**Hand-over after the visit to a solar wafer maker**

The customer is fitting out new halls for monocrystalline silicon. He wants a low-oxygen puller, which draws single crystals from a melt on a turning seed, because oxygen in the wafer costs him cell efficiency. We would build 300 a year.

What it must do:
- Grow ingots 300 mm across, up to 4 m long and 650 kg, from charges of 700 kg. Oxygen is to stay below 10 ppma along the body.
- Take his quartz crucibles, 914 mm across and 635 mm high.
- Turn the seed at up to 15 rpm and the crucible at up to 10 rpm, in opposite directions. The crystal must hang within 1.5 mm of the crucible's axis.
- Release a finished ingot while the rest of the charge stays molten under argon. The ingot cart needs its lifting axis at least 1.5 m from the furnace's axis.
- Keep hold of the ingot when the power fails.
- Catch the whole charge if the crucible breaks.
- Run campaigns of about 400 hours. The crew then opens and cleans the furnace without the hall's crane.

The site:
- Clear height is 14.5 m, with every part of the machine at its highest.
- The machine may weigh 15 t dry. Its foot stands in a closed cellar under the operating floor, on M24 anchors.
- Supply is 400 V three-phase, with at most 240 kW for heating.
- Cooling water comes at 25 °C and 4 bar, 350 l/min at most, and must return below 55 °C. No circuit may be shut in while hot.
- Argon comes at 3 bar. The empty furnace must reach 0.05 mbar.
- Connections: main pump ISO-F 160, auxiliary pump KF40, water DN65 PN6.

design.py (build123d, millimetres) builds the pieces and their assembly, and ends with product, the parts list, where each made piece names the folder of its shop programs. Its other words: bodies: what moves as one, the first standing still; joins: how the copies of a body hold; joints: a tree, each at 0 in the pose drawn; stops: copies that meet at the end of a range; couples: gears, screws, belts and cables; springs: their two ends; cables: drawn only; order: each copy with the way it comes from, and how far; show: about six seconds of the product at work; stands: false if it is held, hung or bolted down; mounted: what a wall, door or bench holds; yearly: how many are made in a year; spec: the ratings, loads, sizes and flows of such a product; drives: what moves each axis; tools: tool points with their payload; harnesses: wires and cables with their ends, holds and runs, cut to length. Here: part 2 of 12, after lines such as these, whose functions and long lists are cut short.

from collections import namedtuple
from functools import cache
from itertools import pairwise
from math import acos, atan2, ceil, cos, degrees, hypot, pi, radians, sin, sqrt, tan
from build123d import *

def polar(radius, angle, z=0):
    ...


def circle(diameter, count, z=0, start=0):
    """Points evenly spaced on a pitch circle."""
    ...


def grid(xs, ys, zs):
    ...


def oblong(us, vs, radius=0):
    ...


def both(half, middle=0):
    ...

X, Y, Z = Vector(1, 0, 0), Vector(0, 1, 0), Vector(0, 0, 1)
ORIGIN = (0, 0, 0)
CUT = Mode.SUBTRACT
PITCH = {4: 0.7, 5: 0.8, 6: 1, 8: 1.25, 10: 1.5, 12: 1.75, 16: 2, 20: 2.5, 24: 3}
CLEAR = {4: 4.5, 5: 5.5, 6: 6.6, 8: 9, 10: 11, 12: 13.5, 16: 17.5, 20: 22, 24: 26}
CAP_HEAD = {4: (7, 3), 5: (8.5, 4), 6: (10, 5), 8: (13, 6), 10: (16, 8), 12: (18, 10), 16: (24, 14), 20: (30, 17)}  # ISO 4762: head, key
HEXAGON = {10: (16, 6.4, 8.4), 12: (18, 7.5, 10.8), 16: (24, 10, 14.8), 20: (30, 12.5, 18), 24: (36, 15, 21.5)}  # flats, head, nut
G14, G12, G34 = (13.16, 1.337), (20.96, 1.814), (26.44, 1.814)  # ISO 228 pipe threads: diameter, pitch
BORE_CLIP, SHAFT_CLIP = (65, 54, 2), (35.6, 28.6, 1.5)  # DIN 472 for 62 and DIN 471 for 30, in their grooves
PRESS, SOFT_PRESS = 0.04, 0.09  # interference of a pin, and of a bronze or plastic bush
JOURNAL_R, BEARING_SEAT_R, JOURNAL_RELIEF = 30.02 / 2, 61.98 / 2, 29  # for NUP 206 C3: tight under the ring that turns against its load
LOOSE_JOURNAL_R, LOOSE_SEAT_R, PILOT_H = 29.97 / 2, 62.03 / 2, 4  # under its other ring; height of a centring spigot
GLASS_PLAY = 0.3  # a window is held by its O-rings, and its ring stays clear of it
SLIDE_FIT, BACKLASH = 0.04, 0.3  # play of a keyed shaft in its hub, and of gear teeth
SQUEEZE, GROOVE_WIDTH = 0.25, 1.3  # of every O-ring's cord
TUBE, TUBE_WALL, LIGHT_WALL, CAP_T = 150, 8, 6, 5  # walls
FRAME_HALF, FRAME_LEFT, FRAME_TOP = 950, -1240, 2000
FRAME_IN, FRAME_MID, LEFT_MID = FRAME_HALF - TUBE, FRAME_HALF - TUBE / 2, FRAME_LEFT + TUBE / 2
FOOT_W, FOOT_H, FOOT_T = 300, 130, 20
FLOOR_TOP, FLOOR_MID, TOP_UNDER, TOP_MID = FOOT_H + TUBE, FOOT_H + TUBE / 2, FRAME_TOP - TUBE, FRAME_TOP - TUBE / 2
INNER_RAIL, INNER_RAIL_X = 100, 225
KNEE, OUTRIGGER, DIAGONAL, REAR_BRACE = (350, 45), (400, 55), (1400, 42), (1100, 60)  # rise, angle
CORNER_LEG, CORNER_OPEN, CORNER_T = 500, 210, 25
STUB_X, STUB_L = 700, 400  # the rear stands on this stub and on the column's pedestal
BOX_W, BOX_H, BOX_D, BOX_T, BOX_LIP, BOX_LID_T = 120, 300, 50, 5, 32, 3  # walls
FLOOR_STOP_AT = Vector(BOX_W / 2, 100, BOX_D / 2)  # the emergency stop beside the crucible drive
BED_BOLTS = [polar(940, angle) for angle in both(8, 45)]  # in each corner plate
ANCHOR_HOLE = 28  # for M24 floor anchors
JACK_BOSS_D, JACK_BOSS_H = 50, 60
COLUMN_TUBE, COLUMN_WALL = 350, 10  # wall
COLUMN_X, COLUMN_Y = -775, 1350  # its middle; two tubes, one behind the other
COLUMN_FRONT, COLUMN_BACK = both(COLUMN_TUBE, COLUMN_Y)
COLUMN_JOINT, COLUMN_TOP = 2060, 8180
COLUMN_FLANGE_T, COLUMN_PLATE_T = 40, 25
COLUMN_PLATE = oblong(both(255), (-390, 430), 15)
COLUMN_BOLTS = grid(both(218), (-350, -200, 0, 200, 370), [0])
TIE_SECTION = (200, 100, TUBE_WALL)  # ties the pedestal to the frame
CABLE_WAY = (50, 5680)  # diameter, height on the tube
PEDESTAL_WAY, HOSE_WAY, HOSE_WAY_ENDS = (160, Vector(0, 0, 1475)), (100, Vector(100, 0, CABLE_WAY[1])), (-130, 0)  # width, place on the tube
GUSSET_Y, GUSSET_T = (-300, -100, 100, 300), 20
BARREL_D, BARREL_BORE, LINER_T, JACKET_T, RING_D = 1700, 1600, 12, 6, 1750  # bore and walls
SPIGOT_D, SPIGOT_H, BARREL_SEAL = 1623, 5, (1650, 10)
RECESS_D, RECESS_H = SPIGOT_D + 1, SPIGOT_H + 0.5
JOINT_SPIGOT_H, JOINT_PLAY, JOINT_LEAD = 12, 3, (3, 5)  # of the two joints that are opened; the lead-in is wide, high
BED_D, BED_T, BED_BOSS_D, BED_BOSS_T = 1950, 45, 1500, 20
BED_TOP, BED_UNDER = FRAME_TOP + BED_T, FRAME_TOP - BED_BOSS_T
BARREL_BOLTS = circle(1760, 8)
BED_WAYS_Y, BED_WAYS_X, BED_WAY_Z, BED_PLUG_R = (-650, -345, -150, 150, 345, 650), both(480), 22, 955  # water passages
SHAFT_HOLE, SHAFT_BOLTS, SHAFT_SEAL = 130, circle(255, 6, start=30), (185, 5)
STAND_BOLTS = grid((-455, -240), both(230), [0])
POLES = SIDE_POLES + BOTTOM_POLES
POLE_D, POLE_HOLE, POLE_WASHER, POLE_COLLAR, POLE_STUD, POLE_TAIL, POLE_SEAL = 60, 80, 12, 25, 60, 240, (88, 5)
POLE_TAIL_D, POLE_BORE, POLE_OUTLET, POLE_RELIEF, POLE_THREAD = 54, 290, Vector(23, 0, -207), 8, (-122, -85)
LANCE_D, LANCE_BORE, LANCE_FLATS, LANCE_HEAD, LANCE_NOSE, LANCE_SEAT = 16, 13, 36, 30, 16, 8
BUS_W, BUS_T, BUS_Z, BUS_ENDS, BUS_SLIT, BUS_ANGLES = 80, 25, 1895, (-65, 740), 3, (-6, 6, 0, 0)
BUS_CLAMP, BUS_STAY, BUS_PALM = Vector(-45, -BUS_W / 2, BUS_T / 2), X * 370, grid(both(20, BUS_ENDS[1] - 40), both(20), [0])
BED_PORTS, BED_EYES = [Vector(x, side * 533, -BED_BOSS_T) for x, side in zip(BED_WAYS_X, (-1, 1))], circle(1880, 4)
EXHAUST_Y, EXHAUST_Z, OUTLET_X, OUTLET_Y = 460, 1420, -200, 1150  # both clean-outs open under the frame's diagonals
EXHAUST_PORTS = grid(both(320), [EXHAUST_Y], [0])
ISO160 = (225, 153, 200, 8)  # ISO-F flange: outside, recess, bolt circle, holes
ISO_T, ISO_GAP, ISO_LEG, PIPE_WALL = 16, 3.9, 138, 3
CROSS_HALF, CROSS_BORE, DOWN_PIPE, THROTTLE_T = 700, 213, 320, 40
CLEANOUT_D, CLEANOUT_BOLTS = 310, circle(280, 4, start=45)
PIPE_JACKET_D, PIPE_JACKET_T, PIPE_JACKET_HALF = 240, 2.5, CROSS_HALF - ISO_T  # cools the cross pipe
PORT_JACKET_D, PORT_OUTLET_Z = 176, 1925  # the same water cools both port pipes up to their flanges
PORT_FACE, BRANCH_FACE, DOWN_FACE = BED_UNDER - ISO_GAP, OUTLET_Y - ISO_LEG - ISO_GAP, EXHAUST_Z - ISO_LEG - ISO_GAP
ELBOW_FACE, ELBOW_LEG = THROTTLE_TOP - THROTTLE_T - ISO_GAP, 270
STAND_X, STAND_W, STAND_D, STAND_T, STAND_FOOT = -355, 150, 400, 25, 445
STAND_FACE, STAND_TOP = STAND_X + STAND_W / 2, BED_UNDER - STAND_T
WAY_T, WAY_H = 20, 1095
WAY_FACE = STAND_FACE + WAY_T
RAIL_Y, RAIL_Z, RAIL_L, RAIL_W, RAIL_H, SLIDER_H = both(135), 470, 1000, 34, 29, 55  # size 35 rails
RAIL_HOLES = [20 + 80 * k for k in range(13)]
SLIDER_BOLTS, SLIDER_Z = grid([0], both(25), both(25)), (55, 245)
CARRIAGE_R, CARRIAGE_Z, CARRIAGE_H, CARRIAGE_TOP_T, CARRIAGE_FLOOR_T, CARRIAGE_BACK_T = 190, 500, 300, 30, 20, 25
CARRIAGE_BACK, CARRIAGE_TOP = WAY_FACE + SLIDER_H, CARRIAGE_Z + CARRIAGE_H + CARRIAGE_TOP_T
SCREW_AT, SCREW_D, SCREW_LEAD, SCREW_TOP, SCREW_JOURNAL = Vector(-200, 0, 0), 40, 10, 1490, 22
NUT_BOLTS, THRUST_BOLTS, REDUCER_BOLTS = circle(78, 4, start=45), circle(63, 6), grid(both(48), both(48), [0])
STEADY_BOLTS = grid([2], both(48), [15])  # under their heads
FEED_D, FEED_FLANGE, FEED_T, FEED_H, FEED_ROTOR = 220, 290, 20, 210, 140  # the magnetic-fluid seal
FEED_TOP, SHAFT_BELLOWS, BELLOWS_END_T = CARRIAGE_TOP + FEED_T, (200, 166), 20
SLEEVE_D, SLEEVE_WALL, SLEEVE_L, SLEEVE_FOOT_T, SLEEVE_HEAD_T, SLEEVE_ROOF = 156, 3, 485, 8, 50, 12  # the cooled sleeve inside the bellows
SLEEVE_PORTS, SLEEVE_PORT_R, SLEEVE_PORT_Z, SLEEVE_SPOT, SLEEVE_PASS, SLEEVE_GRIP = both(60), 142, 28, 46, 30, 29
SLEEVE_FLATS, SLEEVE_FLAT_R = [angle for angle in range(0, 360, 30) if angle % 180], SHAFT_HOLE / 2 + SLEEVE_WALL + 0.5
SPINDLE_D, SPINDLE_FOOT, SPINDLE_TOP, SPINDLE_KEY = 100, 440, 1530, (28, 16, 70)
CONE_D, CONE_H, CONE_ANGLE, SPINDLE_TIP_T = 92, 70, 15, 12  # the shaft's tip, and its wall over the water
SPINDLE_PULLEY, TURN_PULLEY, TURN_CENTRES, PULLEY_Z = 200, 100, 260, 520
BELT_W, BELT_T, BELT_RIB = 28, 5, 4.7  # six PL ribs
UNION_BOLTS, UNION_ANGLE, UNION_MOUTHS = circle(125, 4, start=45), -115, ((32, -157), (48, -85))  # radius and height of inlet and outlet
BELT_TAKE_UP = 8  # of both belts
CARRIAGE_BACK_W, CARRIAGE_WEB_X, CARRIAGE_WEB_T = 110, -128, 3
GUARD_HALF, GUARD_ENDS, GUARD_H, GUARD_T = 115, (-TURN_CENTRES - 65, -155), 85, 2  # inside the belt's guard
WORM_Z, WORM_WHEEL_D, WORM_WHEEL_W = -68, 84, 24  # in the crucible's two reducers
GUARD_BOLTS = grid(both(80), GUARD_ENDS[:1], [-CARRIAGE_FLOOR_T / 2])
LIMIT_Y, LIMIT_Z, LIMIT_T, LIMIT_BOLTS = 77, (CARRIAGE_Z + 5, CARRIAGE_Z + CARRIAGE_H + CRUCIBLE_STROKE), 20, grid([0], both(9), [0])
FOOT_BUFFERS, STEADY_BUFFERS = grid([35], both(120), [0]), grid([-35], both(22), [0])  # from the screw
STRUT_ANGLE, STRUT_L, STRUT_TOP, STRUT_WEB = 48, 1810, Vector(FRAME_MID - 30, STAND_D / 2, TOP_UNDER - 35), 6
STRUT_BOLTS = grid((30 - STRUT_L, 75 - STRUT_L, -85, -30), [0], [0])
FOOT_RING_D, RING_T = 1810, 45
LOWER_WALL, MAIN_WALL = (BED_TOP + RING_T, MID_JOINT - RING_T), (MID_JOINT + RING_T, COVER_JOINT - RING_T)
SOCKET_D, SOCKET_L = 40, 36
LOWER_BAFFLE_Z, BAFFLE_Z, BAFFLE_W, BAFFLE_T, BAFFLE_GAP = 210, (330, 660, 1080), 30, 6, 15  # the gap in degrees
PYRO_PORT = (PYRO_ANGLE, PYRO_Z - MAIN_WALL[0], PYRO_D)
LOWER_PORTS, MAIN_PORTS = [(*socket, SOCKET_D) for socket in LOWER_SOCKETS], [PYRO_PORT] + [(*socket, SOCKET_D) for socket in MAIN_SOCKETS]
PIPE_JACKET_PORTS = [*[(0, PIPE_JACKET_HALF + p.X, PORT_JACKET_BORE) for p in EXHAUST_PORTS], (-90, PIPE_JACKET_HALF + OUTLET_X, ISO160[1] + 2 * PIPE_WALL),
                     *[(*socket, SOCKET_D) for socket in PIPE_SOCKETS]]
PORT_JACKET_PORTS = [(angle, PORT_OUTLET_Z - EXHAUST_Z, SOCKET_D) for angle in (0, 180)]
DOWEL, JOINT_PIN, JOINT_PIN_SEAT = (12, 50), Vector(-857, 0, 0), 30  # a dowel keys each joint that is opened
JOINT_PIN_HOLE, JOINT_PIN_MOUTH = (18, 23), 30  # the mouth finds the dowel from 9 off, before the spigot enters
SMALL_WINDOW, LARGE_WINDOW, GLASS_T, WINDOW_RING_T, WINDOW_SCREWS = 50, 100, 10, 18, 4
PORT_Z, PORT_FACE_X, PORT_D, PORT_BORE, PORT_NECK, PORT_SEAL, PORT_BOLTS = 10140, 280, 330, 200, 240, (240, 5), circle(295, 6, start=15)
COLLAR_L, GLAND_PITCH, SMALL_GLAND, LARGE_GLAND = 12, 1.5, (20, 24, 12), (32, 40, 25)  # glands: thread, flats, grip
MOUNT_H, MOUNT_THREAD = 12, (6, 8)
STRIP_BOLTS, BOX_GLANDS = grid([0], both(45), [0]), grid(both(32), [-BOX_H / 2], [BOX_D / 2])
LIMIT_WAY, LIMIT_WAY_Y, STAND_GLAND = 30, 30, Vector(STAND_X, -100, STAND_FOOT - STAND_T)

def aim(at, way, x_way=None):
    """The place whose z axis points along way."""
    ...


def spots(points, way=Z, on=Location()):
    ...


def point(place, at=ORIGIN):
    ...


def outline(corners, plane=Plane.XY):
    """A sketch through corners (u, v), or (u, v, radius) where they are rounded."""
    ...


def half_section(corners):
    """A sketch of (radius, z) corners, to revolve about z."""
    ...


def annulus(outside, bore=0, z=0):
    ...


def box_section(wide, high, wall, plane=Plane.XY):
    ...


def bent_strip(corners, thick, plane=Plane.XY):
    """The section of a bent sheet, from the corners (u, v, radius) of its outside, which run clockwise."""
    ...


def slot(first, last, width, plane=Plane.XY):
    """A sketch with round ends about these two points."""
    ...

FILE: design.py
def belt_outline(large, small, centres, thick):
    """A belt round a wheel at the origin and a smaller one on +x."""
    leave = degrees(acos((large - small) / 2 / centres))
    with BuildSketch() as sketch:
        for grow, mode in ((thick, Mode.ADD), (0, CUT)):
            near = [polar(large / 2 + grow, a) for a in (leave, 180, -leave)]
            far = [X * centres + polar(small / 2 + grow, a) for a in (-leave, 0, leave)]
            with BuildLine():
                ThreePointArc(*near)
                Line(near[2], far[0])
                ThreePointArc(*far)
                Line(far[2], near[0])
            make_face(mode=mode)
    return sketch.sketch


def block(xs, ys, zs, radius=0, mode=Mode.ADD):
    """A pad or pocket between limits, its upright edges rounded."""
    extrude(outline(oblong(xs, ys, radius), Plane.XY.offset(zs[0])), zs[1] - zs[0], mode=mode)


def boss(points, way, diameter, length, mode=Mode.ADD):
    with Locations(*spots(points, way)):
        Cylinder(diameter / 2, length, align=(Align.CENTER, Align.CENTER, Align.MIN), mode=mode)


def drill(points, way, diameter, depth):
    boss(points, way, diameter, depth, CUT)


def tap(points, way, size, depth, pitch=None):
    """Blind threads, drilled three pitches deeper."""
    pitch = pitch or PITCH[size]
    drill(points, way, size, depth)
    drill(points, way, round(size - pitch, 1), depth + 3 * pitch)


def counterbore(points, way, size, depth):
    """Clearance holes that sink a cap screw's head 1 mm under the face."""
    drill(points, way, CLEAR[size], depth)
    drill(points, way, CAP_HEAD[size][0] + 2, size + 1)


def hexagon(flats, z, height, mode=Mode.ADD):
    extrude(outline([tuple(p)[:2] for p in circle(flats / cos(pi / 6), 6)], Plane.XY.offset(z)), height, mode=mode)


def grease_nipple(face):
    """DIN 71412 A, as it comes on a bought unit."""
    revolve(face * half_section([(0, 0), (4, 0), (4, 4), (2.2, 6), (2.2, 8), (3.2, 9.5), (2, 12), (0, 12)]), Axis(face))


def collars(diameter, *mouths):
    """The sockets of a bought unit: a threaded shell round the insert with the contacts."""
    for mouth in mouths:
        extrude(mouth * annulus(diameter), -COLLAR_L - 3)
        extrude(mouth * annulus(diameter - 2, diameter - 5), 3 - COLLAR_L, mode=CUT)


def nipples(*mouths):
    """The hose fittings of a bought unit."""
    for mouth in mouths:
        extrude(mouth * annulus(14, 5), -COLLAR_L - 3)


def groove(seal, face):
    """The groove for an O-ring (bore, cord) in the face whose z axis points outward. The ring lies on its inner wall, as vacuum asks."""
    bore, cord = seal
    extrude(face * annulus(bore + 2 * GROOVE_WIDTH * cord, bore), -cord * (1 - SQUEEZE), mode=CUT)


def dovetail_corners(seal, z):
    bore, cord = seal
    mean, floor = (bore + cord) / 2, z - cord * (1 - SQUEEZE)
    return [*[(r, floor) for r in both(0.92 * cord, mean)], *[(r, z) for r in both(0.44 * cord, mean)[::-1]]]


def dovetail_groove(seal, z):
    """It keeps the O-ring in a seat that is opened."""
    revolve(half_section(dovetail_corners(seal, z)), Axis.Z, mode=CUT)


def clip_groove(clip, z):
    extrude(annulus(*clip[:2], z - 0.05), clip[2] + 0.1, mode=CUT)


def seated(seal, face):
    """The place of an O-ring on the floor of its groove."""
    return face * Pos(0, 0, seal[1] * (SQUEEZE - 0.5))


def track_groove(seal, face):
    """The groove for an O-ring (length, width, corner radius, cord) that is laid round an oblong opening."""
    long, wide, radius, cord = seal
    with BuildSketch(Plane(face)) as sketch:
        for side, mode in ((GROOVE_WIDTH, Mode.ADD), (-GROOVE_WIDTH, CUT)):
            RectangleRounded(long + side * cord, wide + side * cord, radius + side * cord / 2, mode=mode)
    extrude(sketch.sketch, -cord * (1 - SQUEEZE), mode=CUT)


@cache
def make_cap_screw(size, length):
    head, key = CAP_HEAD[size]
    with BuildPart() as piece:
        revolve(half_section([(0, -length), (size / 2 - 0.6, -length), (size / 2, 0.6 - length), (size / 2, 0), (head / 2, 0),
                              (head / 2, 0.9 * size), (head / 2 - 0.1 * size, size), (0, size)]), Axis.Z)
        hexagon(key, 0.45 * size, size, CUT)
    return piece.part


@cache
def make_hex_bolt(size, length):
    flats, head, _ = HEXAGON[size]
    with BuildPart() as piece:
        revolve(half_section([(0, -length), (size / 2 - 0.6, -length), (size / 2, 0.6 - length), (size / 2, 0), (0, 0)]), Axis.Z)
        hexagon(flats, 0, head)
    return piece.part


@cache
def make_nut(size):
    flats, _, high = HEXAGON[size]
    with BuildPart() as piece:
        hexagon(flats, 0, high)
        Hole(size / 2)
    return piece.part


def make_set_screw(size, length):
    with BuildPart() as piece:
        extrude(annulus(size), -length)
        hexagon(size / 2, -size / 2, size / 2, CUT)
    return piece.part


def make_pin(diameter, length):
    with BuildPart() as piece:
        extrude(annulus(diameter), length)
    return piece.part


def make_ring(outside, bore, high):
    """A washer, a length of pipe, a bearing's ring or a bellows."""
    with BuildPart() as piece:
        extrude(annulus(outside, bore), high)
    return piece.part


def bent_pipe(corners, radius, outside, wall):
    with BuildPart() as piece:
        with BuildLine():
            FilletPolyline(*corners, radius=radius)
        sweep(aim(corners[0], (Vector(corners[1]) - corners[0]).normalized()) * annulus(outside, outside - 2 * wall))
    return piece.part


def make_circlip(outside, bore, thick):
    with BuildPart() as piece:
        revolve(half_section(oblong((bore / 2, outside / 2), (0, thick))), Axis.Z, 335)
    return piece.part


def make_key(wide, high, length):
    """DIN 6885 A: it lies along z, on its seat at x = 0."""
    with BuildPart() as piece:
        with BuildSketch(Plane.YZ):
            SlotOverall(length, wide, rotation=90)
        extrude(amount=high)
    return piece.part


def key_seat(key, radius, z):
    """The seat for a key (wide, high, length) on the +x side of a shaft, 0.6 of the key deep."""
    with Locations((radius - 0.6 * key[1], 0, z)):
        add(make_key(*key), mode=CUT)


@cache
def make_o_ring(bore, cord):
    with BuildPart() as piece:
        Torus((bore + cord) / 2, cord / 2)
    return piece.part


def make_track_ring(long, wide, radius, cord):
    with BuildPart() as piece:
        with BuildSketch(Plane.YZ):
            with Locations((-wide / 2, 0)):
                Circle(cord / 2)
        with BuildLine():
            FilletPolyline((0, -wide / 2), (long / 2, -wide / 2), (long / 2, wide / 2), (0, wide / 2), radius=radius)
        sweep()
        mirror(about=Plane.YZ)
    return piece.part


# ---- Frame and column ----
def make_foot_plate():
    with BuildPart() as piece:
        extrude(outline(oblong(both(FOOT_W / 2), (-TUBE / 2, TUBE), 10)), FOOT_T)
        drill(grid(both(100), [115], [0]), Z, ANCHOR_HOLE, FOOT_T)
    return piece.part


def make_foot():
    with BuildPart() as piece:
        extrude(box_section(FOOT_W, TUBE, TUBE_WALL), FOOT_H - FOOT_T)
    return piece.part


def make_long_beam():
    with BuildPart() as piece:
        extrude(box_section(TUBE, TUBE, TUBE_WALL), FRAME_HALF - FRAME_LEFT - 2 * CAP_T)
    return piece.part


def make_front_beam():
    with BuildPart() as piece:
        extrude(box_section(TUBE, TUBE, TUBE_WALL), 2 * (FRAME_HALF - CAP_T))
    return piece.part


def make_side_rail():
    with BuildPart() as piece:
        extrude(box_section(TUBE, TUBE, TUBE_WALL), 2 * FRAME_IN)
    return piece.part


def make_rear_stub():
    with BuildPart() as piece:
        extrude(box_section(TUBE, TUBE, TUBE_WALL), STUB_L)
    return piece.part


def make_inner_rail():
    with BuildPart() as piece:
        extrude(box_section(INNER_RAIL, INNER_RAIL, LIGHT_WALL), 2 * FRAME_IN)
    return piece.part


def make_frame_leg():
    with BuildPart() as piece:
        extrude(box_section(TUBE, TUBE, TUBE_WALL), TOP_UNDER - FLOOR_TOP)
    return piece.part


def make_tube_cap():
    with BuildPart() as piece:
        extrude(outline(oblong(both(TUBE / 2), both(TUBE / 2), 2 * TUBE_WALL)), CAP_T)
        Hole(3)  # vents the tube for welding
    return piece.part


def mitred_tube(length, first, second):
    """A frame tube whose long side lies on x, its ends sawn so many degrees off square."""
    with BuildPart() as piece:
        extrude(box_section(TUBE, TUBE, TUBE_WALL, Plane.YZ.shift_origin((0, TUBE / 2, 0))), length)
        sawn = outline([(0, 0), (length, 0), (length - TUBE * tan(radians(second)), TUBE), (TUBE * tan(radians(first)), TUBE)])
        extrude(sawn, TUBE, both=True, mode=Mode.INTERSECT)
    return piece.part


def brace(rise, angle):
    return mitred_tube(rise / sin(radians(angle)), angle, 90 - angle)


def make_knee_brace():
    return brace(*KNEE)


def make_outrigger_brace():
    return brace(*OUTRIGGER)


def make_side_diagonal():
    return brace(*DIAGONAL)


def make_rear_brace():
    return brace(*REAR_BRACE)


def make_rear_tie():
    return mitred_tube(FRAME_IN - FRAME_LEFT - TUBE - 2 * TIE_INSET, 90 - REAR_BRACE[1], 90 - REAR_BRACE[1])


def make_corner_plate():
    with BuildPart() as piece:
        extrude(outline([(-CORNER_OPEN, 0), (-CORNER_LEG, 0), (-CORNER_LEG, -20), (-20, -CORNER_LEG), (0, -CORNER_LEG), (0, -CORNER_OPEN)]), CORNER_T)
        drill([p - (FRAME_IN, FRAME_IN, 0) for p in BED_BOLTS], Z, 20, CORNER_T)
    return piece.part


def make_jack_boss():
    with BuildPart() as piece:
        extrude(annulus(JACK_BOSS_D, 20), JACK_BOSS_H)
    return piece.part


def make_levelling_foot():
    with BuildPart() as piece:
        revolve(half_section([(0, 0), (40, 0), (40, 8), (16, 20), (10, 20), (10, FOOT_H - 15), (0, FOOT_H - 15)]), Axis.Z)
        hexagon(30, 20, 14)
    return piece.part


def make_terminal_box():
    x, y, bend = BOX_W / 2, BOX_H / 2, 2 * BOX_T
    with BuildPart() as piece:
        extrude(bent_strip([(x, BOX_D), (x, 0, bend), (-x, 0, bend), (-x, BOX_D)], BOX_T, Plane.XZ), y - bend, both=True)
        extrude(bent_strip([(y - BOX_LIP, BOX_D), (y, BOX_D, bend), (y, 0, bend), (-y, 0, bend), (-y, BOX_D, bend), (BOX_LIP - y, BOX_D)], BOX_T, Plane.YZ),
                x - bend, both=True)
        drill(BOX_BOLTS, -Z, 6, BOX_T)
        drill(STRIP_BOLTS, Z, 6, BOX_T)
        drill(BOX_GLANDS, Y, SMALL_GLAND[0], BOX_T)
    return piece.part


def make_stop_box():
    with BuildPart() as piece:
        add(make_terminal_box())
        drill([FLOOR_STOP_AT], -X, 22.5, BOX_T)
    return piece.part


def make_terminal_lid():
    with BuildPart() as piece:
        block(both(BOX_W / 2), both(BOX_H / 2), (0, BOX_LID_T), 3)
        drill(BOX_BOLTS, -Z, CLEAR[6], BOX_D)
    return piece.part


def make_pedestal_base():
    with BuildPart() as piece:
        extrude(outline(COLUMN_PLATE), COLUMN_PLATE_T)
        drill(COLUMN_BOLTS, Z, ANCHOR_HOLE, COLUMN_PLATE_T)
    return piece.part


def column_flange(hole):
    with BuildPart() as piece:
        extrude(outline(COLUMN_PLATE), COLUMN_FLANGE_T)
        drill(COLUMN_BOLTS, Z, hole, COLUMN_FLANGE_T)
        drill(grid([0], both(COLUMN_TUBE / 2), [0]), Z, 240, COLUMN_FLANGE_T)  # cable ways
    return piece.part


def make_pedestal_flange():
    return column_flange(24)


def make_column_flange():
    return column_flange(CLEAR[24])


def make_column_cap():
    with BuildPart() as piece:
        extrude(outline(COLUMN_PLATE), COLUMN_PLATE_T)
        drill(grid([0], both(COLUMN_TUBE / 2), [0]), Z, 24, COLUMN_PLATE_T)  # for eye bolts
    return piece.part


def make_pedestal_tube():
    with BuildPart() as piece:
        extrude(box_section(COLUMN_TUBE, COLUMN_TUBE, COLUMN_WALL), COLUMN_JOINT - COLUMN_FLANGE_T - COLUMN_PLATE_T)
        drill([PEDESTAL_WAY[1] - X * COLUMN_TUBE / 2], X, PEDESTAL_WAY[0], COLUMN_TUBE)
    return piece.part


def make_column_tube():
    with BuildPart() as piece:
        extrude(box_section(COLUMN_TUBE, COLUMN_TUBE, COLUMN_WALL), COLUMN_TOP - COLUMN_PLATE_T - COLUMN_JOINT - COLUMN_FLANGE_T)
        drill([Z * CABLE_WAY[1]], -X, CABLE_WAY[0], COLUMN_TUBE)
        extrude(slot(*[(HOSE_WAY[1].X, HOSE_WAY[1].Z + z) for z in HOSE_WAY_ENDS], HOSE_WAY[0], Plane.XZ), COLUMN_TUBE, mode=CUT)
        drill([point(COLUMN_MOUNT)], Y, MOUNT_THREAD[0], COLUMN_WALL)
    return piece.part


def make_column_gusset():
    with BuildPart() as piece:
        extrude(outline([(12, 0), (75, 0), (75, 25), (15, 200), (0, 200), (0, 12)]), GUSSET_T / 2, both=True)
    return piece.part


def make_pedestal_tie():
    with BuildPart() as piece:
        extrude(box_section(*TIE_SECTION), COLUMN_FRONT - FRAME_HALF)
    return piece.part


def braced(x, y, run, size, up=1):
    """The place of a brace that leaves a leg at (x, y) toward run, and rises to the top frame or falls to the floor frame."""
    rise, angle = size
    along = run * cos(radians(angle)) + Z * up * sin(radians(angle))
    return aim((x, y, TOP_UNDER - rise if up > 0 else FLOOR_TOP + rise), run.cross(Z * up), along)


def gussets(z, up):
    return [aim((COLUMN_X + side * COLUMN_TUBE / 2, COLUMN_Y + y, z), -Y * side * up, X * side) for y in GUSSET_Y for side in (-1, 1)]


# ---- Base plate, electrodes and exhaust ----
def iso_bolts(size, z=0):
    return circle(size[2], size[3], z, 180 / size[3])


def make_base_plate():
    with BuildPart() as piece:
        revolve(half_section([(SHAFT_HOLE / 2, -BED_BOSS_T), (BED_BOSS_D / 2, -BED_BOSS_T), (BED_BOSS_D / 2, 0), (BED_D / 2, 0), (BED_D / 2, BED_T),
                              (SPIGOT_D / 2, BED_T), (SPIGOT_D / 2, BED_T + SPIGOT_H), (BARREL_BORE / 2, BED_T + SPIGOT_H), (BARREL_BORE / 2, BED_T),
                              (SHAFT_HOLE / 2, BED_T)]), Axis.Z)
        groove(BARREL_SEAL, Pos(0, 0, BED_T))
        for pole in POLES:
            groove(POLE_SEAL, Pos(pole + Z * BED_T))
        drill([p.rotate(Axis.Z, 90 * k) for k in range(4) for p in BED_BOLTS], Z, CLEAR[20], BED_T)
        tap([p + Z * BED_T for p in BARREL_BOLTS], -Z, 20, 29)
        under = -Z * BED_BOSS_T
        drill([p + under for p in POLES], Z, POLE_HOLE, BED_T + BED_BOSS_T)
        drill([p + under for p in EXHAUST_PORTS], Z, ISO160[1], BED_T + BED_BOSS_T)  # ISO-F 160 ports
        tap([p + q for p in EXHAUST_PORTS for q in iso_bolts(ISO160, -BED_BOSS_T)] + [p + under for p in SHAFT_BOLTS], Z, 10, 20)
        tap([p + under for p in STAND_BOLTS], Z, 16, 28)
        tap(BED_STAYS, Z, 10, 20)
        for mouth, way, depth in BED_WAYS:
            drill([mouth], way, 19, depth)
            drill([mouth], way, G12[0], 16)
            drill([mouth], -way, 26, 50)
        drill(BED_PORTS, Z, 18, BED_BOSS_T + BED_WAY_Z)
        tap(BED_PORTS, Z, G34[0], 18, G34[1])  # water in and out, G3/4
        drill(BED_EYES, Z, 24, BED_T)  # for eye bolts
    return piece.part


def make_pipe_plug(thread=G12):
    with BuildPart() as piece:
        extrude(annulus(thread[0]), -12)
        hexagon(10, -6, 6, CUT)
    return piece.part


def make_electrode():
    """Water rises in a lance, returns round it and leaves at the side."""
    r, tail, neck, top = POLE_D / 2, POLE_TAIL_D / 2, POLE_COLLAR + POLE_RELIEF, POLE_COLLAR + POLE_STUD
    with BuildPart() as piece:
        revolve(half_section([(0, -POLE_TAIL), (tail - 1, -POLE_TAIL), (tail, 1 - POLE_TAIL), (tail, POLE_THREAD[0] - 3), (r, POLE_THREAD[0]), (r, 0), (55, 0),
                              (55, POLE_COLLAR), (r - 3, POLE_COLLAR), (r - 3, neck), (r, neck), (r, top - 3), (r - 3, top), (0, top)]), Axis.Z)
        drill([-Z * POLE_TAIL], Z, round(G34[0] - G34[1], 1), POLE_BORE)
        drill([-Z * POLE_TAIL], Z, G34[0], LANCE_NOSE + 4)
        drill([POLE_OUTLET], X, 34, r)
        drill([POLE_OUTLET], -X, G12[0], POLE_OUTLET.X)
    return piece.part


def make_lance_plug():
    r = G34[0] / 2
    with BuildPart() as piece:
        hexagon(LANCE_FLATS, -LANCE_HEAD, LANCE_HEAD)
        revolve(half_section([(0, 0), (11.5, 0), (11.5, 4), (r, 4), (r, LANCE_NOSE - 1.5), (r - 1.5, LANCE_NOSE), (0, LANCE_NOSE)]), Axis.Z)
        Hole(LANCE_BORE / 2)
        drill([Z * LANCE_SEAT], Z, LANCE_D, LANCE_NOSE)
        tap([-Z * LANCE_HEAD], Z, G34[0], 16, G34[1])
    return piece.part


def make_lance_tube():
    return make_ring(LANCE_D, LANCE_BORE, POLE_BORE - LANCE_SEAT - 12)


def make_bus_bar():
    """Its slit end is clamped on an electrode; the heater's cable is bolted to the palm, DIN 43673."""
    with BuildPart() as piece:
        block(BUS_ENDS, both(BUS_W / 2), (0, BUS_T))
        Hole(POLE_TAIL_D / 2)
        block((BUS_ENDS[0], 0), both(BUS_SLIT / 2), (0, BUS_T), mode=CUT)
        drill([BUS_CLAMP], Y, CLEAR[10], BUS_W - 26)
        drill([BUS_CLAMP], Y, 10, BUS_W)
        drill([BUS_STAY], Z, CLEAR[10], BUS_T)
        drill(BUS_PALM, Z, CLEAR[12], BUS_T)
    return piece.part


def make_bus_insulator():
    high = BED_UNDER - BUS_Z - BUS_T
    with BuildPart() as piece:
        revolve(half_section([(0, 0), (20, 0), (20, 12), (15, 16), (15, high - 16), (20, high - 12), (20, high), (5, high), (5, high + 15), (0, high + 15)]), Axis.Z)
        hexagon(36, high / 2 - 6, 12)
        tap([ORIGIN], Z, 10, 18)
    return piece.part


def make_electrode_bush():
    deep = BED_T + BED_BOSS_T - 1
    with BuildPart() as piece:
        revolve(half_section([(POLE_D / 2 + 0.1, -deep), (POLE_HOLE / 2 - 0.1, -deep), (POLE_HOLE / 2 - 0.1, 0), (54, 0), (54, POLE_WASHER),
                              (POLE_D / 2 + 0.1, POLE_WASHER)]), Axis.Z)
        groove(POLE_SEAL, POLE_FACES[1])
    return piece.part


def make_electrode_washer():
    return make_ring(120, POLE_D + 0.5, POLE_WASHER)


def make_lock_nut(size, outside, high):
    with BuildPart() as piece:
        extrude(annulus(outside, size), high)
        with PolarLocations(outside / 2, 4):
            Box(6, 7, 2 * high, mode=CUT)
    return piece.part


def make_exhaust_flange(hole=CLEAR[10]):
    """Its face is at z = 0; the pipe is welded to its back."""
    with BuildPart() as piece:
        extrude(annulus(*ISO160[:2]), -ISO_T)
        drill(iso_bolts(ISO160), -Z, hole, ISO_T)
    return piece.part


def make_cleanout_flange():
    with BuildPart() as piece:
        extrude(annulus(CLEANOUT_D, CROSS_BORE), -ISO_T)
        groove(PORT_SEAL, Location())
        drill(CLEANOUT_BOLTS, -Z, 10, ISO_T)
    return piece.part


def make_cleanout_blank():
    """It comes off after every campaign. Its screws squeeze the O-ring, and the air's pressure does the rest."""
    with BuildPart() as piece:
        extrude(annulus(CLEANOUT_D), ISO_T)
        drill(CLEANOUT_BOLTS, Z, CLEAR[10], ISO_T)
    return piece.part


def make_centring_ring(size):
    with BuildPart() as piece:
        extrude(annulus(size[1] - 0.3, size[1] - 5, -2), ISO_GAP + 4)
        extrude(annulus(size[1] + 22, size[1] - 5), ISO_GAP)
    return piece.part


def make_cross_pipe():
    with BuildPart() as piece:
        extrude(Plane.YZ * annulus(CROSS_BORE + 2 * PIPE_WALL, CROSS_BORE), CROSS_HALF - ISO_T, both=True)
        drill([(p.X, 0, 0) for p in EXHAUST_PORTS], Z, ISO160[1], CROSS_BORE)
        drill([(OUTLET_X, 0, 0)], Y, ISO160[1], CROSS_BORE)
    return piece.part


def make_pipe_jacket():
    return shell(PIPE_JACKET_D, PIPE_JACKET_T, 2 * PIPE_JACKET_HALF, PIPE_JACKET_PORTS)


def saddled_pipe(length):
    with BuildPart() as piece:
        extrude(annulus(ISO160[1] + 2 * PIPE_WALL, ISO160[1]), length)
        drill([(-ISO160[1], 0, 0)], X, CROSS_BORE + 2 * PIPE_WALL, 2 * ISO160[1])
    return piece.part


def make_port_pipe():
    return saddled_pipe(PORT_FACE - ISO_T - EXHAUST_Z)


def make_port_jacket():
    with BuildPart() as piece:
        add(shell(PORT_JACKET_D, PIPE_JACKET_T, PORT_FACE - ISO_T - EXHAUST_Z, PORT_JACKET_PORTS))
        drill([-X * PORT_JACKET_D], X, PIPE_JACKET_D, 2 * PORT_JACKET_D)
    return piece.part


def make_jacket_link():
    """It joins the tops of the two port jackets, so that air leaves with the water."""
    return make_ring(SOCKET_D, SOCKET_D - 2 * PIPE_WALL, 2 * JACKET_LINK_HALF)


def make_branch_pipe():
    return saddled_pipe(BRANCH_FACE - ISO_T - EXHAUST_Y)


def make_down_pipe():
    return make_ring(ISO160[1] + 2 * PIPE_WALL, ISO160[1], DOWN_PIPE - 2 * ISO_T)


def make_angle_valve():
    with BuildPart() as piece:
        revolve(half_section([(0, -ISO_LEG), (85, -ISO_LEG), (85, -100), (105, -90), (105, 120), (115, 120), (115, 140), (65, 140), (65, 300), (0, 300)]), Axis.Z)
        boss([ORIGIN], -Y, 165, ISO_LEG)
        for face in VALVE_PORTS:
            extrude(face * annulus(ISO160[0]), -ISO_T)
            drill([point(face, p) for p in iso_bolts(ISO160)], -Plane(face).z_dir, 10, ISO_T)
            extrude(face * annulus(ISO160[1]), -90, mode=CUT)
        extrude(annulus(195, z=-85), 195, mode=CUT)
        block((-95, -55), both(30), (170, 250), 4)  # pilot valve
        collars(12, EXHAUST_SOCKETS[0])
        nipples(EXHAUST_SOCKETS[1])
    return piece.part


def make_throttle_valve():
    with BuildPart() as piece:
        extrude(annulus(ISO160[0], ISO160[1]), -THROTTLE_T)
        block((-135, -105), both(22), (4 - THROTTLE_T, -4))
        block((-215, -135), both(50), (-75, 65), 12)
        drill(iso_bolts(ISO160), -Z, CLEAR[10], THROTTLE_T)
        collars(12, THROTTLE_SOCKET)
    return piece.part


def make_exhaust_elbow():
    with BuildPart() as piece:
        with BuildLine():
            FilletPolyline(ORIGIN, (0, 0, -ELBOW_LEG), (0, ELBOW_LEG, -ELBOW_LEG), radius=150)
        sweep(annulus(ISO160[1] + 2 * PIPE_WALL, ISO160[1]))
        add(make_exhaust_flange(10))
        add(aim((0, ELBOW_LEG, -ELBOW_LEG), Y) * make_exhaust_flange())
    return piece.part


def flange_screws(faces, size):
    """Screws that enter these flanges from behind."""
    return [place for face in faces for place in spots(iso_bolts(size, -ISO_T), -Z, face)]


# ---- Crucible drive ----
def make_drive_stand():
    with BuildPart() as piece:
        extrude(box_section(STAND_W, STAND_D, 10), STAND_TOP - STAND_FOOT)
        drill([point(STRUT, p) - (STAND_X, 0, STAND_FOOT) for p in STRUT_BOLTS[:2]], -Y, 10, 10)
        drill(grid([0], [LIMIT_WAY_Y], [z - STAND_FOOT for z in LIMIT_Z]), X, LIMIT_WAY, STAND_W)
    return piece.part


def make_stand_head():
    with BuildPart() as piece:
        extrude(outline(oblong(both(145), both(260), 15)), STAND_T)
        drill([p - X * STAND_X for p in STAND_BOLTS], Z, CLEAR[16], STAND_T)
    return piece.part


def make_stand_foot():
    with BuildPart() as piece:
        extrude(outline(oblong((STAND_FACE - STAND_W - SCREW_AT.X, 65), both(STAND_D / 2), 20)), STAND_T)
        Hole(24)
        drill(THRUST_BOLTS + FOOT_BUFFERS, Z, 6, STAND_T)
        drill(REDUCER_BOLTS, Z, CLEAR[8], STAND_T)
        drill([(STAND_GLAND.X - SCREW_AT.X, STAND_GLAND.Y, 0)], Z, SMALL_GLAND[0], STAND_T)
    return piece.part


def make_rail_plate():
    with BuildPart() as piece:
        block((0, WAY_T), both(175), (0, WAY_H))
        drill(grid([0], RAIL_Y, [RAIL_Z - STAND_FOOT + z for z in RAIL_HOLES]), X, 8, WAY_T)
        drill([(0, y, z + SCREW_TOP - STAND_FOOT) for _, y, z in STEADY_BOLTS], X, 10, WAY_T)
        tap([p + (WAY_T, LIMIT_Y, z - STAND_FOOT) for z in LIMIT_Z for p in LIMIT_BOLTS], -X, 4, 12)
        drill(grid([0], [LIMIT_WAY_Y], [z - STAND_FOOT for z in LIMIT_Z]), X, LIMIT_WAY, WAY_T)
    return piece.part


def make_stand_strut():
    """A channel 100 x 50 that steadies the stand's foot from the top frame; its upper end is at the origin."""
    with BuildPart() as piece:
        block((-STRUT_L, 0), both(50), (-50, 0))
        block((-STRUT_L, 0), both(50 - STRUT_WEB), (-50, -STRUT_WEB), mode=CUT)
        drill(STRUT_BOLTS, -Z, CLEAR[10], STRUT_WEB)
    return piece.part


def make_strut_lug():
    with BuildPart() as piece:
        extrude(outline([(-25, 0), (-90, -90, 15), (-70, -135, 15), (0, -135, 15), (85, 0)]), 20)
        drill([p.rotate(Axis.Z, STRUT_ANGLE) + Y * (STRUT_TOP.Z - TOP_UNDER) for p in STRUT_BOLTS[2:]], Z, 10, 20)
    return piece.part


def make_guide_rail():
    with BuildPart() as piece:
        extrude(outline(RAIL_SECTION), RAIL_L)
        counterbore(grid([RAIL_H], [0], RAIL_HOLES), -X, 8, RAIL_H)
    return piece.part


def make_guide_block():
    with BuildPart() as piece:
        block((8, SLIDER_H), both(35), both(55))
        extrude(outline(RAIL_SECTION), 55, both=True, mode=CUT)
        tap([p + X * SLIDER_H for p in SLIDER_BOLTS], -X, 8, 12)
        grease_nipple(Pos(42, 0, 55))
    return piece.part


def make_limit_switch():
    """It senses steel before its +y face."""
    with BuildPart() as piece:
        block((0, LIMIT_T), both(19), both(13), 2)
        boss([(LIMIT_T / 2, -19, 0)], -Y, 8, 10)
        drill(LIMIT_BOLTS, X, CLEAR[4], LIMIT_T)
    return piece.part


def make_buffer():
    with BuildPart() as piece:
        revolve(half_section([(0, -10), (3, -10), (3, 0), (12.5, 0), (12.5, 30, 4), (0, 30)]), Axis.Z)
    return piece.part


def carriage_plan(radius, back):
    with BuildSketch() as sketch:
        with BuildLine():
            ThreePointArc((0, -radius), (radius, 0), (0, radius))
            Polyline((0, radius), (back, radius), (back, -radius), (0, -radius))
        make_face()
    return sketch.sketch


def make_carriage_top():
    with BuildPart() as piece:
        extrude(carriage_plan(CARRIAGE_R + 10, CARRIAGE_BACK), CARRIAGE_TOP_T)
        block(both(40, SCREW_AT.X), both(55), (0, CARRIAGE_TOP_T), 15)
        Hole(FEED_D / 2 + 0.1)
        drill([SCREW_AT], Z, SCREW_D + 6, CARRIAGE_TOP_T)
        drill([SCREW_AT + p for p in NUT_BOLTS], Z, 8, CARRIAGE_TOP_T)
        drill(SHAFT_BOLTS, Z, 10, CARRIAGE_TOP_T)
    return piece.part


def make_carriage_skirt():
    with BuildPart() as piece:
        extrude(carriage_plan(CARRIAGE_R, CARRIAGE_BACK + CARRIAGE_BACK_T), CARRIAGE_H)
        extrude(carriage_plan(CARRIAGE_R - 10, CARRIAGE_BACK), CARRIAGE_H, mode=CUT)
        extrude(outline([(-110, 0), (-110, -2 * CARRIAGE_R), tuple(polar(2 * CARRIAGE_R, -58))[:2], (0, 0)]), 70, mode=CUT)  # the belt leaves here
    return piece.part


def make_carriage_back():
    with BuildPart() as piece:
        block((0, CARRIAGE_BACK_T), both(CARRIAGE_BACK_W / 2), (0, CARRIAGE_H))
        drill([p + Z * z for z in SLIDER_Z for p in SLIDER_BOLTS], X, CLEAR[8], CARRIAGE_BACK_T)
    return piece.part


def make_carriage_floor():
    with BuildPart() as piece:
        extrude(carriage_plan(CARRIAGE_R, CARRIAGE_BACK), CARRIAGE_FLOOR_T)
        block(both(GUARD_HALF - 1), (GUARD_ENDS[0], 0), (0, CARRIAGE_FLOOR_T), 15)
        block(both(65, SCREW_AT.X), both(65), (0, CARRIAGE_FLOOR_T), 15, CUT)
        Hole(45)
        drill([-Y * TURN_CENTRES], Z, 28 + BELT_TAKE_UP, CARRIAGE_FLOOR_T)
        for p in REDUCER_BOLTS:  # the motor slides to tighten the belt
            extrude(slot(*[p + Y * y for y in both(BELT_TAKE_UP / 2, -TURN_CENTRES)], CLEAR[8]), CARRIAGE_FLOOR_T, mode=CUT)
        drill(UNION_BOLTS, Z, 8, CARRIAGE_FLOOR_T)
        tap([p + Z * CARRIAGE_FLOOR_T for p in GUARD_BOLTS], Y, 6, 14)
    return piece.part


def make_carriage_web():
    """A channel round the ball screw. It joins the two backs and keeps fingers from the belt."""
    half, bend = RAIL_Y[1] - CARRIAGE_BACK_W / 2, 2 * CARRIAGE_WEB_T
    with BuildPart() as piece:
        extrude(bent_strip([(CARRIAGE_BACK, half), (CARRIAGE_WEB_X, half, bend), (CARRIAGE_WEB_X, -half, bend), (CARRIAGE_BACK, -half)], CARRIAGE_WEB_T), CARRIAGE_H, Z)
    return piece.part


def make_belt_guard():
    """A hood over the motor's pulley, which closes against the carriage's skirt."""
    x, y, top, bend = GUARD_HALF + GUARD_T, GUARD_ENDS[0] - GUARD_T, GUARD_H + GUARD_T, 2 * GUARD_T
    with BuildPart() as piece:
        extrude(bent_strip([(-x, -CARRIAGE_FLOOR_T), (-x, top, bend), (x, top, bend), (x, -CARRIAGE_FLOOR_T)], GUARD_T, Plane.XZ.offset(-GUARD_ENDS[1])), GUARD_ENDS[1] - y - bend)
        extrude(bent_strip([(y, -CARRIAGE_FLOOR_T), (y, top, bend), (GUARD_ENDS[1], top)], GUARD_T, Plane.YZ), x - bend, both=True)
        extrude(carriage_plan(CARRIAGE_R + 1, CARRIAGE_BACK), top, both=True, mode=CUT)
        drill(GUARD_BOLTS, -Y, CLEAR[6], GUARD_T)
    return piece.part


def make_ball_screw():
    """Its origin is on the stand's foot. The reducer's hollow shaft slides onto the keyed journal."""
    top, journal = SCREW_TOP - STAND_FOOT + 14, (SCREW_JOURNAL - SLIDE_FIT) / 2
    with BuildPart() as piece:
        revolve(half_section([(0, -110), (journal - 1, -110), (journal, -109), (journal, -20), (15, -20), (15, 28), (SCREW_D / 2, 28), (SCREW_D / 2, top), (JOURNAL_R, top),
                              (JOURNAL_R, top + 21), (0, top + 21)]), Axis.Z)
        clip_groove(SHAFT_CLIP, top + 16)
        block((0, 13.5), both(3), (-105, -35))
    return piece.part


def make_ball_nut():
    with BuildPart() as piece:
        extrude(annulus(63, SCREW_D), -95)
        extrude(annulus(93, SCREW_D), -15)
        drill(NUT_BOLTS, -Z, CLEAR[8], 15)
        grease_nipple(aim((0, -46, -7.5), -Y))
    return piece.part


def make_screw_bearing():
    with BuildPart() as piece:
        extrude(annulus(80, 45), 28)
        drill(THRUST_BOLTS, Z, CLEAR[6], 28)
        drill([p + Z * 10 for p in THRUST_BOLTS], Z, 11, 18)
    return piece.part


def make_screw_steady():
    with BuildPart() as piece:
        block((WAY_FACE - SCREW_AT.X, 42), both(62), (0, 36))
        Hole(27)
        drill([Z * 14], Z, 2 * LOOSE_SEAT_R, 22)
        clip_groove(BORE_CLIP, 30)
        drill(STEADY_BOLTS, -X, CLEAR[10], 80)
        drill(STEADY_BOLTS, X, CAP_HEAD[10][0] + 2, 42)
        tap(STEADY_BUFFERS, Z, 6, 12)
    return piece.part

def make_worm_drive(bore):
    """A servo motor on a worm reducer; the flange is at z = 0 and the motor points to +x."""
    with BuildPart() as piece:
        block(both(62), both(62), (-120, 0), 14)
        boss([(62, 0, WORM_Z)], X, 76, 20)
        extrude(outline(oblong(both(42), both(42, WORM_Z), 10), Plane.YZ.offset(78)), 110)
        boss([(188, 0, WORM_Z)], X, 72, 22)
        drill([ORIGIN], -Z, bore, 90)
        with Locations(Z * WORM_Z):
            Cylinder(WORM_WHEEL_D / 2 + 1, WORM_WHEEL_W + 0.1, mode=CUT)
        tap(REDUCER_BOLTS, -Z, 8, 23)
        collars(23, WORM_SOCKET)
    return piece.part


def make_worm_output(shaft, diameter):
    """A reducer's output shaft with its worm wheel, which the housing shuts in."""
    with BuildPart() as piece:
        add(shaft)
        extrude(Pos(0, 0, WORM_Z) * annulus(WORM_WHEEL_D, diameter), WORM_WHEEL_W / 2, both=True)
    return piece.part


def make_hollow_output(outside, bore, length, key):
    with BuildPart() as piece:
        extrude(annulus(outside, bore), -length)
        block((0, bore / 2 + key[1]), both(key[0] / 2), (-length, 0), mode=CUT)
    return piece.part


def make_crucible_seal():
    with BuildPart() as piece:
        extrude(annulus(FEED_D, FEED_ROTOR + 0.2), -FEED_H)
        extrude(annulus(FEED_FLANGE, FEED_D), -FEED_T)
        drill(SHAFT_BOLTS, -Z, CLEAR[10], FEED_T)
    return piece.part


def spindle_cone(z, tip=0):
    """A corner of the cone that carries the pedestal, so far above the shaft's tip."""
    return (CONE_D / 2 - (CONE_H + z) * tan(radians(CONE_ANGLE)), tip + z)


def make_crucible_shaft():
    """Its origin is on the shoulder that rests on the seal's rotor. Its cooled tip is inside the pedestal, and never rises to the spill tray."""
    r, top, seat, foot = SPINDLE_D / 2 - 0.02, SPINDLE_TOP - FEED_TOP, PULLEY_Z + 2 - FEED_TOP, SPINDLE_FOOT - FEED_TOP
    with BuildPart() as piece:
        revolve(half_section([(0, foot), (35, foot), (35, seat - 20), (45, seat - 20), (45, seat - 4), (43.5, seat - 4), (43.5, seat), (r - 1, seat), (r, seat + 3),
                              (r, 0), (62, 0), (62, 20), (r, 30), (r, top - CONE_H), spindle_cone(-CONE_H, top), spindle_cone(0, top), (0, top)]), Axis.Z)
        drill([(0, 0, foot)], Z, 40, top - foot - SPINDLE_TIP_T)  # water rises in a lance and returns round it
        drill([(0, 0, foot)], Z, 42, 26)
        key_seat(SPINDLE_KEY, r, seat + 48)
    return piece.part


def ribbed_rim(diameter, z):
    """The corners of six grooves for a ribbed belt, upward from z."""
    return [(diameter / 2 - deep, z + BELT_RIB * k + along) for k in range(6) for deep, along in ((0, 0.5), (3.5, 1.8), (3.5, 2.9), (0, 4.2))]


def make_crucible_pulley():
    r, bore, high = SPINDLE_PULLEY / 2, SPINDLE_D / 2, FEED_TOP - FEED_H - 20 - PULLEY_Z
    with BuildPart() as piece:
        revolve(half_section([(bore, 0), (r, 0), *ribbed_rim(SPINDLE_PULLEY, 6), (r, 40), (70, 40), (70, high), (bore, high)]), Axis.Z)
        block((0, bore + 6.6), both(SPINDLE_KEY[0] / 2), (0, high), mode=CUT)
    return piece.part


def motor_pulley(diameter):
    with BuildPart() as piece:
        revolve(half_section([(12.5, 0), (diameter / 2, 0), *ribbed_rim(diameter, 6), (diameter / 2, 40), (25, 40), (25, 56), (12.5, 56)]), Axis.Z)
        block((0, 15.8), both(4), (0, 56), mode=CUT)  # keyway, DIN 6885
        drill([(0, 0, 48)], -Y, 8, 25)
    return piece.part


def make_crucible_motor_pulley():
    return motor_pulley(TURN_PULLEY)


def make_belt(large, small, centres):
    with BuildPart() as piece:
        extrude(belt_outline(large, small, centres, BELT_T), BELT_W)
    return piece.part


def make_water_union():
    with BuildPart() as piece:
        revolve(half_section([(38, 0), (75, 0), (75, -12), (48, -12), (48, -130), (32, -140), (32, -175), (0, -175), (0, -110), (28, -110), (28, -50), (38, -50)]), Axis.Z)
        drill(UNION_BOLTS, -Z, CLEAR[8], 12)
        drill([Z * -166], Z, 18, 60)
        extrude(annulus(66, z=UNION_MOUTHS[1][1]), 10, both=True, mode=CUT)
        for radius, z in UNION_MOUTHS:
            drill([polar(radius, UNION_ANGLE, z)], -polar(1, UNION_ANGLE), G34[0], 15)
            drill([Z * z], polar(1, UNION_ANGLE), 16, radius)
    return piece.part


def make_union_rotor():
    with BuildPart() as piece:
        extrude(annulus(55.8, 34), -69)
        drill([(-28, 0, -45)], X, 16, 56)
        extrude(annulus(42, 34), 22)
        extrude(annulus(36, 18, -69), 10)
        extrude(annulus(21, 18, -69), SPINDLE_TOP - SPINDLE_TIP_T - SPINDLE_FOOT + 50)
    return piece.part


def make_shaft_bellows_end():
    with BuildPart() as piece:
        extrude(annulus(FEED_FLANGE, 160), BELLOWS_END_T)
        groove(SHAFT_SEAL, aim(ORIGIN, -Z))
        counterbore([p + Z * BELLOWS_END_T for p in SHAFT_BOLTS], -Z, 10, BELLOWS_END_T)
    return piece.part


def make_sleeve_head():
    """The bellows' upper flange. A water-cooled sleeve hangs from it, and keeps the lowered pedestal's heat from the diaphragms."""
    with BuildPart() as piece:
        extrude(annulus(FEED_FLANGE, SHAFT_HOLE + 2 * SLEEVE_WALL), SLEEVE_HEAD_T)
        drill([Z * SLEEVE_ROOF], Z, SLEEVE_D - 2 * SLEEVE_WALL, SLEEVE_HEAD_T)
        groove(SHAFT_SEAL, aim(ORIGIN, -Z))
        drill(SHAFT_BOLTS, Z, CLEAR[10], SLEEVE_HEAD_T)
        drill([p + Z * SLEEVE_GRIP for p in SHAFT_BOLTS], Z, CAP_HEAD[10][0] + 2, SLEEVE_HEAD_T)
        for mouth, way in sleeve_ports():
            drill([mouth], -way, SLEEVE_SPOT, 10)
            drill([mouth], way, 16, SLEEVE_PORT_R - SHAFT_HOLE / 2)
            tap([mouth], way, G34[0], 18, G34[1])  # G3/4
    return piece.part


def sleeve_ports():
    return [(polar(SLEEVE_PORT_R, angle, SLEEVE_PORT_Z), -polar(1, angle)) for angle in SLEEVE_PORTS]


def make_inner_sleeve():
    """Five flats on each side leave two ribs: the water goes down one half, under the ribs, and up the other."""
    bore, wall, rib, foot = SHAFT_HOLE / 2, SHAFT_HOLE / 2 + SLEEVE_WALL, SLEEVE_D / 2 - SLEEVE_WALL - 0.15, SLEEVE_L - SLEEVE_FOOT_T
    with BuildPart() as piece:
        revolve(half_section([(bore, 0), (wall, 0), (wall, SLEEVE_ROOF), (rib, SLEEVE_ROOF), (rib, foot - SLEEVE_PASS), (wall, foot - SLEEVE_PASS), (wall, foot),
                              (rib, foot), (rib, SLEEVE_L), (bore, SLEEVE_L)]), Axis.Z)
        for angle in SLEEVE_FLATS:
            extrude(Rot(0, 0, angle) * outline(oblong((SLEEVE_FLAT_R, SLEEVE_D), both(SLEEVE_D / 2))), foot - SLEEVE_PASS / 2, mode=CUT)
    return piece.part


def make_outer_sleeve():
    return make_ring(SLEEVE_D, SLEEVE_D - 2 * SLEEVE_WALL, SLEEVE_L - SLEEVE_HEAD_T)


def make_shaft_bellows():  # edge-welded diaphragms, drawn as their envelope
    return make_ring(*SHAFT_BELLOWS, BED_UNDER - SLEEVE_HEAD_T - FEED_TOP - BELLOWS_END_T)


# ---- Barrels and hot zone ----
def barrel_ring(outside, step):
    """A flange whose joint face is at z = 0 and looks up; step has the corners of its spigot or recess, from that face on."""
    bore = BARREL_BORE / 2
    with BuildPart() as piece:
        revolve(half_section([(bore, -RING_T), (outside / 2, -RING_T), (outside / 2, 0), *step, (bore, step[-1][1])]), Axis.Z)
    return piece.part


def make_spigot_flange():
    r = SPIGOT_D / 2
    with BuildPart() as piece:
        add(barrel_ring(RING_D, [(r, 0), (r, JOINT_SPIGOT_H - JOINT_LEAD[1]), (r - JOINT_LEAD[0], JOINT_SPIGOT_H)]))
        groove(BARREL_SEAL, Location())
        drill([JOINT_PIN], -Z, DOWEL[0] - PRESS, JOINT_PIN_SEAT)
    return piece.part


def make_recess_flange():
    """With the spigot's lead-in, its own finds the joint from 7.5 off centre."""
    r = (SPIGOT_D + JOINT_PLAY) / 2
    with BuildPart() as piece:
        add(barrel_ring(RING_D, [(r + JOINT_LEAD[0], 0), (r, -JOINT_LEAD[1]), (r, -JOINT_SPIGOT_H - 0.5)]))
        with Locations(JOINT_PIN):
            CounterSinkHole(JOINT_PIN_HOLE[0] / 2, JOINT_PIN_MOUTH / 2, JOINT_PIN_HOLE[1], 90)
    return piece.part


def make_foot_flange():
    with BuildPart() as piece:
        add(barrel_ring(FOOT_RING_D, [(RECESS_D / 2, 0), (RECESS_D / 2, -RECESS_H)]))
        drill(BARREL_BOLTS, -Z, CLEAR[20], RING_T)
    return piece.part


def shell(outside, wall, high, holes=()):
    """A rolled cylinder with radial holes (angle, height, diameter)."""
    with BuildPart() as piece:
        extrude(annulus(outside, outside - 2 * wall), high)
        for angle, z, diameter in holes:
            drill([(0, 0, z)], polar(1, angle), diameter, outside)
    return piece.part


def make_lower_liner():
    return shell(BARREL_BORE + 2 * LINER_T, LINER_T, LOWER_WALL[1] - LOWER_WALL[0])


def make_lower_jacket():
    return shell(BARREL_D, JACKET_T, LOWER_WALL[1] - LOWER_WALL[0], LOWER_PORTS)


def make_main_liner():
    return shell(BARREL_BORE + 2 * LINER_T, LINER_T, MAIN_WALL[1] - MAIN_WALL[0], [PYRO_PORT])


def make_main_jacket():
    return shell(BARREL_D, JACKET_T, MAIN_WALL[1] - MAIN_WALL[0], MAIN_PORTS)


def make_water_baffle():
    """The water runs round the barrel to the gap, and there up into the next ring."""
    r = BARREL_BORE / 2 + LINER_T
    with BuildPart() as piece:
        revolve(half_section(oblong((r, r + BAFFLE_W), (0, BAFFLE_T))), Axis.Z, 360 - BAFFLE_GAP)
    return piece.part


@cache
def make_water_socket():
    with BuildPart() as piece:
        extrude(annulus(SOCKET_D, 20), SOCKET_L)
        tap([(0, 0, SOCKET_L)], -Z, G34[0], 18, G34[1])  # G3/4
    return piece.part


def sockets(outside, wall, foot, places):
    return [aim(polar(outside / 2 - wall - 1, angle, foot + z), polar(1, angle)) for angle, z in places]


def window_seal(aperture):
    return (aperture + 6, 4)


def window_bolts(aperture, z=0):
    return circle(aperture + 38, WINDOW_SCREWS, z, 45)


def window_seat(aperture, z):
    groove(window_seal(aperture), Pos(0, 0, z))
    tap(window_bolts(aperture, z), -Z, 6, 14)


def window_ring(aperture):
    with BuildPart() as piece:
        extrude(annulus(aperture + 54, aperture), WINDOW_RING_T)
        drill([ORIGIN], Z, aperture + 20.5, GLASS_T + GLASS_PLAY)
        groove(window_seal(aperture), aim(Z * GLASS_T, -Z))
        drill(window_bolts(aperture), Z, CLEAR[6], WINDOW_RING_T)
    return piece.part


def make_small_window():
    return make_pin(SMALL_WINDOW + 20, GLASS_T)


def make_large_window():
    return make_pin(LARGE_WINDOW + 20, GLASS_T)


def make_small_window_ring():
    return window_ring(SMALL_WINDOW)


def make_large_window_ring():
    return window_ring(LARGE_WINDOW)


def window_nozzle(aperture, tube, flange, length):
    with BuildPart() as piece:
        extrude(annulus(tube, aperture), -length)
        extrude(annulus(flange, aperture), -22)
        window_seat(aperture, 0)
    return piece.part
